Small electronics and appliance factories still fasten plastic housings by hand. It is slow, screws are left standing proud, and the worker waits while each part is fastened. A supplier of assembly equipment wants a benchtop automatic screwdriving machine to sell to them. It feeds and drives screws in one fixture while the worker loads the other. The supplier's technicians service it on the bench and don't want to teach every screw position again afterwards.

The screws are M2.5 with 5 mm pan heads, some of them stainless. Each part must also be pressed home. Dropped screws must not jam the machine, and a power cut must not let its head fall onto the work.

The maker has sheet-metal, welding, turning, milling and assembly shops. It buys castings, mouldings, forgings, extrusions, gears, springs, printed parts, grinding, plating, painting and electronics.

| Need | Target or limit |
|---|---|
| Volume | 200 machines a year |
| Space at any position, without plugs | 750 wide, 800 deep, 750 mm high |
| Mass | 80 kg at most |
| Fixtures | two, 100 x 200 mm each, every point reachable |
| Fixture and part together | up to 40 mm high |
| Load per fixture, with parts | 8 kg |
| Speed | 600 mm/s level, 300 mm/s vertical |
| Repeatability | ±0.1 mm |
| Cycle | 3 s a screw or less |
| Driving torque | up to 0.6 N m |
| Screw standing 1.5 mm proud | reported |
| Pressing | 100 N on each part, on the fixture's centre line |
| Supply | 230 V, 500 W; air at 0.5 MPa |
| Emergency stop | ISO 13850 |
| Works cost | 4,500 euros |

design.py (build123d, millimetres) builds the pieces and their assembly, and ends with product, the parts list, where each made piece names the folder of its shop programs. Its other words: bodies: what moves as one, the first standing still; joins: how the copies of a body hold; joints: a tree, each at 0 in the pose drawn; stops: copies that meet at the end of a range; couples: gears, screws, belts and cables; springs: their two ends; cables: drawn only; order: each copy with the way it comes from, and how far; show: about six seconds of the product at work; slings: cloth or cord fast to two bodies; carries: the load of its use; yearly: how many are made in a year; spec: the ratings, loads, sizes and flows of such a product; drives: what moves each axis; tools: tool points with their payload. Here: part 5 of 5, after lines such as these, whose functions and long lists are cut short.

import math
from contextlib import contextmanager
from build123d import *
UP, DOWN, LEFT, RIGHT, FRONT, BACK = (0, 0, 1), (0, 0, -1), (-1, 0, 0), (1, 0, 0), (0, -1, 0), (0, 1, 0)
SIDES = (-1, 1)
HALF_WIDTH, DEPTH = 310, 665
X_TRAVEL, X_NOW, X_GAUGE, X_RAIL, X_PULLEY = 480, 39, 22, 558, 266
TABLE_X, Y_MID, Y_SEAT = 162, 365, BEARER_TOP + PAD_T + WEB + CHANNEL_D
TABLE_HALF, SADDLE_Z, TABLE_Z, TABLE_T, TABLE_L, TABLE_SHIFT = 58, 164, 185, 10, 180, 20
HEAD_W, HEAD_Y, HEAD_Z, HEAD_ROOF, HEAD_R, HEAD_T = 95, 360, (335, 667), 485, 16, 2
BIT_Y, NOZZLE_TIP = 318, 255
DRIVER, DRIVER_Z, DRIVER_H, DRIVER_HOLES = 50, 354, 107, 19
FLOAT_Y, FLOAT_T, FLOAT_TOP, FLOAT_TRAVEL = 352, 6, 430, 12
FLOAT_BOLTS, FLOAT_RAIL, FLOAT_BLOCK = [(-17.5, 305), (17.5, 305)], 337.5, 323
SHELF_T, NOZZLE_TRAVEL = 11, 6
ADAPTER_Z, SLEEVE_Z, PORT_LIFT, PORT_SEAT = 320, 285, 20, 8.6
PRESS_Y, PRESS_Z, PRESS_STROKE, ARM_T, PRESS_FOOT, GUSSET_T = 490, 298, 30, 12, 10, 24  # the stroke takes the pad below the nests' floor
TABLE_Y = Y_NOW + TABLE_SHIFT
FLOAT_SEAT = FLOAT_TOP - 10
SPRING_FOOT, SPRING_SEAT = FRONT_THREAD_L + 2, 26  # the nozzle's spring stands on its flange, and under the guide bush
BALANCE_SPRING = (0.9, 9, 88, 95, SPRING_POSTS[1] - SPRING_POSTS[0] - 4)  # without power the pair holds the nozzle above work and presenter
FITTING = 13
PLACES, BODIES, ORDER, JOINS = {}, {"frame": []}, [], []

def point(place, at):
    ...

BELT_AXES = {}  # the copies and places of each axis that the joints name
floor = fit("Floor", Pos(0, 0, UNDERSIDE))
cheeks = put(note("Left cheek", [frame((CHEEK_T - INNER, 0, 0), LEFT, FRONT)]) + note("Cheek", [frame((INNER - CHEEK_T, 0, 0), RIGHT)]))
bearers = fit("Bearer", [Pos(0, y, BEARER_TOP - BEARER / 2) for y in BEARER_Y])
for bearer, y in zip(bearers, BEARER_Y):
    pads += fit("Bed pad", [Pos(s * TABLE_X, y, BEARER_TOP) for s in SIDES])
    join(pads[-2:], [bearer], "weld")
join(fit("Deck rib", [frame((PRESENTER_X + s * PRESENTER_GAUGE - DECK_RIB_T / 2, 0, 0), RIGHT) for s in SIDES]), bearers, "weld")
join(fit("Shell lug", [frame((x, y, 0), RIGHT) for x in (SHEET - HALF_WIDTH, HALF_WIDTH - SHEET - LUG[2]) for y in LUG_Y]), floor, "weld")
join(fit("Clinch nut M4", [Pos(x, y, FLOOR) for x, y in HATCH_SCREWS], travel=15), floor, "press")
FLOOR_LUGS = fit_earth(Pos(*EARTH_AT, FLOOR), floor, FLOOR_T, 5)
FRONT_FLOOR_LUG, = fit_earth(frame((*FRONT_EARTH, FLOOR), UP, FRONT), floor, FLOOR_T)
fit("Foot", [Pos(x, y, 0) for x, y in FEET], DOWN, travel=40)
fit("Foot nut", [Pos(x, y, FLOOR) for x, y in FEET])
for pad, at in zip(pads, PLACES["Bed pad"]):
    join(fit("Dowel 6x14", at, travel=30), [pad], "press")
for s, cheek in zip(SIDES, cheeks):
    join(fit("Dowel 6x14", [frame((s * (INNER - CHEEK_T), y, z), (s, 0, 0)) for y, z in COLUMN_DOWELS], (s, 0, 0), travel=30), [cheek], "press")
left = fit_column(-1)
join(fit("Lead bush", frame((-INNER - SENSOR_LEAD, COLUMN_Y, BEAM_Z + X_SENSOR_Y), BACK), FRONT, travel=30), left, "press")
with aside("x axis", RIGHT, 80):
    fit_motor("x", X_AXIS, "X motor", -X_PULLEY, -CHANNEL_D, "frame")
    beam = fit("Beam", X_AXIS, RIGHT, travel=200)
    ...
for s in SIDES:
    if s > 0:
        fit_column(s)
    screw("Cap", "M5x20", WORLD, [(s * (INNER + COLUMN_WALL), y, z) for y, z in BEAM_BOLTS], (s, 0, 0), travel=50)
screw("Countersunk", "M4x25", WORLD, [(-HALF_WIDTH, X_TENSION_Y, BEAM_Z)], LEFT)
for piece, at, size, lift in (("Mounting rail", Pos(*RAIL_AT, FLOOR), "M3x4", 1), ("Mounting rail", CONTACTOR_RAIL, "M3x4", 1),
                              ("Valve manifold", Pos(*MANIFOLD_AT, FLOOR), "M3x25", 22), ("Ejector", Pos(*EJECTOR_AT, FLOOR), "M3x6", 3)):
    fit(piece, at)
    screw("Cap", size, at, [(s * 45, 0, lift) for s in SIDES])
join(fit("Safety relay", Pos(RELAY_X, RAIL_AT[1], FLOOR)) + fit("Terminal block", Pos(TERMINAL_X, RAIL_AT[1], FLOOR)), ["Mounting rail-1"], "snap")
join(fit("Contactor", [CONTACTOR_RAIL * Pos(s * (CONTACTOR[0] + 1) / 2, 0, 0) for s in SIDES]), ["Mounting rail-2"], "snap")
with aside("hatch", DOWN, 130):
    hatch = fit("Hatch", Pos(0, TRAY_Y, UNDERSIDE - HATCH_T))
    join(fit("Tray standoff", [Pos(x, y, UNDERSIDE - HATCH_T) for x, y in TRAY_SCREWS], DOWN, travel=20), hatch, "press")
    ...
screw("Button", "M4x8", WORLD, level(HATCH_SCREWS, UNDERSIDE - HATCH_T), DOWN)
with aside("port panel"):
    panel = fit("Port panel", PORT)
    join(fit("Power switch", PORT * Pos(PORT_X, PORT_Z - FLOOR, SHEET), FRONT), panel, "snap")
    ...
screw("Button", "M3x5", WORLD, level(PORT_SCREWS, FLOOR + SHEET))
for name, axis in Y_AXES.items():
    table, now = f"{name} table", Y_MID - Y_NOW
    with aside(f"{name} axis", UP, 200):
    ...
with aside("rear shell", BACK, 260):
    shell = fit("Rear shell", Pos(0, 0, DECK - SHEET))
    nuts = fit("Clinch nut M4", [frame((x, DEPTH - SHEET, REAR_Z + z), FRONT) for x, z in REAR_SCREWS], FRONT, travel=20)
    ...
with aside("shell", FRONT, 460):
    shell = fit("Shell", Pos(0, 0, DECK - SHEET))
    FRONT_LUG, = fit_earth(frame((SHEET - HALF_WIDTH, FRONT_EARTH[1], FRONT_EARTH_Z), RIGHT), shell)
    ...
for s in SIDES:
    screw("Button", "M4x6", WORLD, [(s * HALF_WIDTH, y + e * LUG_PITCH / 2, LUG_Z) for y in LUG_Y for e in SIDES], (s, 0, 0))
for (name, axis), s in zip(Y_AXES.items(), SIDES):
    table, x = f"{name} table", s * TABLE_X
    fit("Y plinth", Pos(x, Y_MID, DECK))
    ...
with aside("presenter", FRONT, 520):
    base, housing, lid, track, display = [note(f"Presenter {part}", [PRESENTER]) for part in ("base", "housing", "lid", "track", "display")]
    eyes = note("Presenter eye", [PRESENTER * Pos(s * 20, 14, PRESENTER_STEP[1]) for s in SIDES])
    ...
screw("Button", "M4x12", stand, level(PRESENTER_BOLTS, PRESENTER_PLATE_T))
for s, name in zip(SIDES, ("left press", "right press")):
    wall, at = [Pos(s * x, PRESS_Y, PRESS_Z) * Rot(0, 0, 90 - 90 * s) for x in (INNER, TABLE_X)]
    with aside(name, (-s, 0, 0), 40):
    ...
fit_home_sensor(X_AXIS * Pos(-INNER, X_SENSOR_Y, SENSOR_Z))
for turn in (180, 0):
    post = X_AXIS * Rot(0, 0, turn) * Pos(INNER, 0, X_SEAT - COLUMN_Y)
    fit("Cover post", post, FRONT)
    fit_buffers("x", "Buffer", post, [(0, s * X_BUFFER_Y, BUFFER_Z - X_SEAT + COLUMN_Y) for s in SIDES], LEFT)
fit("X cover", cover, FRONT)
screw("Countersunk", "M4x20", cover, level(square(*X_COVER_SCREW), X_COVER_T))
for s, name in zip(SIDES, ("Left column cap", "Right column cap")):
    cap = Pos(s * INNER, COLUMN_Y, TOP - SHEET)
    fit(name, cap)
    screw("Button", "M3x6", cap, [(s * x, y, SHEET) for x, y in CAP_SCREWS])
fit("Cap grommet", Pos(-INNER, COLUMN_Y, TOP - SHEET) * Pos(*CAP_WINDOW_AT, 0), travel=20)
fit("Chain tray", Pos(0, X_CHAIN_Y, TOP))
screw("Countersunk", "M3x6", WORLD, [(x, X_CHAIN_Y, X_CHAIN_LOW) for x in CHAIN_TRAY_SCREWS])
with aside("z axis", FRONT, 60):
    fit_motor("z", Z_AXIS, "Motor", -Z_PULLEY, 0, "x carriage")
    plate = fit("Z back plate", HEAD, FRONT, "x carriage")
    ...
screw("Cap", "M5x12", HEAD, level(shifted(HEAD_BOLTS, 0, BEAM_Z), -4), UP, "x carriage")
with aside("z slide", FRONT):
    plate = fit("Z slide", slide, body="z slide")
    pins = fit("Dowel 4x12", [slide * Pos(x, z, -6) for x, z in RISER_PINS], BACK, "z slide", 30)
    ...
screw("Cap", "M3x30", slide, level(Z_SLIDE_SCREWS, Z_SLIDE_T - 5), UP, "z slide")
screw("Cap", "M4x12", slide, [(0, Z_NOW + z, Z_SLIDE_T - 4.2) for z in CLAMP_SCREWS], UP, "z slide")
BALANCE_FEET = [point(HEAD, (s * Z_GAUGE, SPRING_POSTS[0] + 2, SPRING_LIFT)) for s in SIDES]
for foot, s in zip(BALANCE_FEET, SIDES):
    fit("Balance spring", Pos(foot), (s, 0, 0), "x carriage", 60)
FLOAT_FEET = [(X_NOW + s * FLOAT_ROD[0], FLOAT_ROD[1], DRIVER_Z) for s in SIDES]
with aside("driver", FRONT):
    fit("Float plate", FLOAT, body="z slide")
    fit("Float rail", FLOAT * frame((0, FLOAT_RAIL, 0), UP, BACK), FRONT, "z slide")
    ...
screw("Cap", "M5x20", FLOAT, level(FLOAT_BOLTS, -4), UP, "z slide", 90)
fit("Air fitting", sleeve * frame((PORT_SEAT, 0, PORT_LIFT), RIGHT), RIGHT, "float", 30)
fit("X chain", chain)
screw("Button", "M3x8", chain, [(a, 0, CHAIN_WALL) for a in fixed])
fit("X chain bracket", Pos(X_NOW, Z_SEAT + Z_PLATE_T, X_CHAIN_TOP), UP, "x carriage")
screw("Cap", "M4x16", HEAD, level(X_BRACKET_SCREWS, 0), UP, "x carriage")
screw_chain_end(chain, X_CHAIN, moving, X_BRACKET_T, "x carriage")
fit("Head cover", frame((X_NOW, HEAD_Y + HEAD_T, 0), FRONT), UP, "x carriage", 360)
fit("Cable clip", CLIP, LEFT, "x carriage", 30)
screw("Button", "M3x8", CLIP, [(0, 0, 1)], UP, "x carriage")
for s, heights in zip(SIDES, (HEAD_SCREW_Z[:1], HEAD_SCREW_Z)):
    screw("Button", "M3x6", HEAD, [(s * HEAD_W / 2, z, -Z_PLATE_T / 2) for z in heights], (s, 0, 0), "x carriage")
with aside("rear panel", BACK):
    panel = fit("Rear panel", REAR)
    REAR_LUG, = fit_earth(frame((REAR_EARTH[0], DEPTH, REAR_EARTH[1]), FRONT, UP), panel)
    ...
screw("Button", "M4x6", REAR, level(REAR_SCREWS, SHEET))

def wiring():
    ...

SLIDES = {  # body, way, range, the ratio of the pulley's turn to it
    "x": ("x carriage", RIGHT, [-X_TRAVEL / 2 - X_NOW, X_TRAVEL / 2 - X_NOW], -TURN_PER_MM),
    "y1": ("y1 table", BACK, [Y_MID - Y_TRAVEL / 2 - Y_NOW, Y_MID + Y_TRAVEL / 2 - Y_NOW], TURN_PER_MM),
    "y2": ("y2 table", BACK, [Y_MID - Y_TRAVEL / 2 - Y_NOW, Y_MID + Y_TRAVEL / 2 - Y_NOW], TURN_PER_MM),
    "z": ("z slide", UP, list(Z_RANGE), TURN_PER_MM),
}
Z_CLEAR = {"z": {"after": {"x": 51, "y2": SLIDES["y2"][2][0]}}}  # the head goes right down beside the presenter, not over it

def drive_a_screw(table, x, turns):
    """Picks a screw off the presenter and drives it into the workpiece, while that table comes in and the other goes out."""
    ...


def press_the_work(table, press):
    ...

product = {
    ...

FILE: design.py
    "joints": [
        *[joint for name, (body, way, limits, _) in SLIDES.items() for axis in [BELT_AXES[name]] for joint in (
            {"name": name, "type": "slide", "on": axis["on"], "moves": body, "at": point(PLACES["Belt clamp"][int(axis["clamp"][-1]) - 1], (0, 0, 0)), "axis": way, "range": limits, **Z_CLEAR.get(name, {})},
            {"name": f"{name} motor", "type": "hinge", "on": axis["on"], "moves": f"{name} motor", "at": axis["pulley at"], "axis": axis["up"]},
            {"name": f"{name} idler", "type": "hinge", "on": axis["on"], "moves": f"{name} idler", "at": axis["idler at"], "axis": axis["up"]})],
        {"name": "float", "type": "slide", "on": "z slide", "moves": "float", "at": [X_NOW, FLOAT_Y - 5, FLOAT_BLOCK], "axis": UP, "range": [0, FLOAT_TRAVEL]},
        {"name": "spindle", "type": "hinge", "on": "float", "moves": "spindle", "at": [X_NOW, BIT_Y, DRIVER_Z], "axis": UP},
        {"name": "nozzle", "type": "slide", "on": "float", "moves": "nozzle", "at": [X_NOW, BIT_Y, SLEEVE_Z], "axis": UP, "range": [0, NOZZLE_TRAVEL]},
        *[{"name": name, "type": "slide", "on": "frame", "moves": name, "at": [s * TABLE_X, PRESS_Y, PRESS_Z], "axis": UP, "range": [-PRESS_STROKE, 0]} for s, name in zip(SIDES, ("left press", "right press"))],
    ],
    "stops": [
        *[{"joint": name, "at": at, "between": [BELT_AXES[name]["meets"], buffer]} for name, slide in SLIDES.items() for at, buffer in zip(slide[2], BELT_AXES[name]["buffers"])],
        {"joint": "float", "at": 0, "between": ["Shoulder screw-1", "Float plate-1"]},
        {"joint": "float", "at": FLOAT_TRAVEL, "between": ["Driver bracket-1", float_stop]},
        {"joint": "nozzle", "at": 0, "between": ["Nozzle-1", "Front piece-1"]},
        {"joint": "nozzle", "at": NOZZLE_TRAVEL, "between": ["Nozzle-1", "Vacuum sleeve-1"]},
        *[{"joint": name, "at": at, "between": [f"Press rod-{k}", f"Press cylinder-{k}"]} for k, name in ((1, "left press"), (2, "right press")) for at in (-PRESS_STROKE, 0)],
    ],
    "couples": [couple for name, slide in SLIDES.items() for axis in [BELT_AXES[name]] for couple in (
        {"follows": f"{name} motor", "drive": name, "ratio": slide[3], "between": [axis["pulley"], axis["clamp"]], "belt": axis["belt"]},
        {"follows": f"{name} idler", "drive": f"{name} motor", "between": [axis["idler"], axis["pulley"]], "belt": axis["belt"]})],
    # Peak is the holding torque at the pitch radius of 9.55 mm, rated what is left of it at full speed. The presses work on 0.5 MPa.
    "drives": [
        {"joint": "x", "by": BELT_AXES["x"]["motor"], "rated": 120, "peak": 185, "speed": 600},
        {"joint": "y1", "by": BELT_AXES["y1"]["motor"], "rated": 85, "peak": 135, "speed": 600},
        {"joint": "y2", "by": BELT_AXES["y2"]["motor"], "rated": 85, "peak": 135, "speed": 600},
        {"joint": "z", "by": BELT_AXES["z"]["motor"], "rated": 100, "peak": 135, "speed": 300},
        {"joint": "spindle", "by": ["Driver body-1", "Driver spindle-1"], "rated": 0.6, "peak": 1.2, "speed": 6000},
        {"joint": "left press", "by": ["Press cylinder-1", "Press rod-1"], "rated": 110, "peak": 130, "speed": 100},
        {"joint": "right press", "by": ["Press cylinder-2", "Press rod-2"], "rated": 110, "peak": 130, "speed": 100},
    ],
    "tools": [
        {"on": "Bit-1", "at": [X_NOW, BIT_Y, NOZZLE_TIP], "payload_kg": 0.01},
        *[{"on": f"Table-{k}", "at": [s * TABLE_X, TABLE_Y, TABLE_Z + TABLE_T], "payload_kg": 8} for k, s in zip((1, 2), SIDES)],
    ],

    "springs": [
        *[{"copy": f"Float spring-{k + 1}", "from": ["float", foot], "to": ["z slide", [*foot[:2], FLOAT_SEAT]]} for k, foot in enumerate(FLOAT_FEET)],
        *[{"copy": f"Balance spring-{k + 1}", "from": ["z slide", foot], "to": ["x carriage", [*foot[:2], foot[2] + BALANCE_SPRING[4]]]} for k, foot in enumerate(BALANCE_FEET)],
        {"copy": "Nozzle spring-1", "from": ["nozzle", [X_NOW, BIT_Y, SLEEVE_Z + SPRING_FOOT]], "to": ["float", [X_NOW, BIT_Y, SLEEVE_Z + SPRING_SEAT]]},
    ],
    # Each energy chain is screwed to the frame at one end and to its carriage at the other. Its links roll on their pins
    "slings": [["X chain-1", "frame", "x carriage"], ["Y chain-1", "frame", "y1 table"], ["Y chain-2", "frame", "y2 table"]],
    # 230 V, 2.2 A: inlet (4 A fuse, filter) - power switch - rail terminals - logic supply and motor supply, and through both contactors
    #   to the driver controller. Three-core 1 mm2. The earth goes from the inlet to the floor's main stud, from there to the rail terminals and
    #   to the studs of rear shell, rear panel and port panel, and from the terminals to the supplies; the shell has a floor stud of its own.
    # 36 V, 9.7 A: motor supply - both contactors in series - the four stepper drives, 1.5 mm2. Drives 1 to 4 feed the y1, x, z and y2 motors
    #   (3 to 4 A, four-core 0.75 mm2).
    # 24 V, 4.5 A: logic supply - safety relay, and through it the contactors' coils - interface board (2 A self-resetting fuse). The board feeds
    #   the motion card and through it the touch panel, the fan, the presenter, the four valves (left press, right press, ejector, spare) and all sensors.
    # Screwdriver: its motor and its encoder reach the driver controller by the green cable. All leads in the chains are chain-grade, for 5 diameters' radius.
    # Inputs of the board: 1 to 4 buttons, 5 vacuum switch, 6 torque reached, 7 float sensor, 8 and 9 left press up and down, 10 X home, 11 Z home,
    #   12 and 14 Y homes, 13 and 15 part sensors, 16 presenter ready, 17 and 18 right press up and down. A table moves, and homes, only while its
    #   press reports up. The steppers have no encoders and no brakes.
    # The stop button's two contacts drop the safety relay. Two of its contacts drop the contactors, which cut the drives' 36 V behind the supply's
    #   capacitors and the driver controller's mains; their mirror contacts lie in its feedback loop. The third opens the valves' common lead, so that
    #   the presses rise. Its signal contact tells the motion card, which then waits for a reset and homes again.
    "cables": wiring(),
    "order": ORDER,
    "show": [
        *drive_a_screw("y1", -TABLE_X - 18, 6),
        *press_the_work("y1", "left press"),
        *drive_a_screw("y2", TABLE_X + 18, 12),
        *press_the_work("y2", "right press"),
        {"move": {"x": 0, "y1": 0, "y2": 0, "z": 0}, "seconds": 0.6},
    ],
    "carries": [{"on": ["Fixture nest-1"], "newtons": 80}, {"on": ["Fixture nest-2"], "newtons": 80}],
    "spec": {"grams": 64000, "size": [2 * HALF_WIDTH, None, HEAD_Z[1]], "volts": 230, "watts": 500,
             "flows": [{"of": "air", "bar": 0.6, "in": [X_NOW, BIT_Y, NOZZLE_TIP + 1], "out": [X_NOW + PORT_SEAT + FITTING - 1, BIT_Y, SLEEVE_Z + PORT_LIFT], "bore": 1.5}]},
}
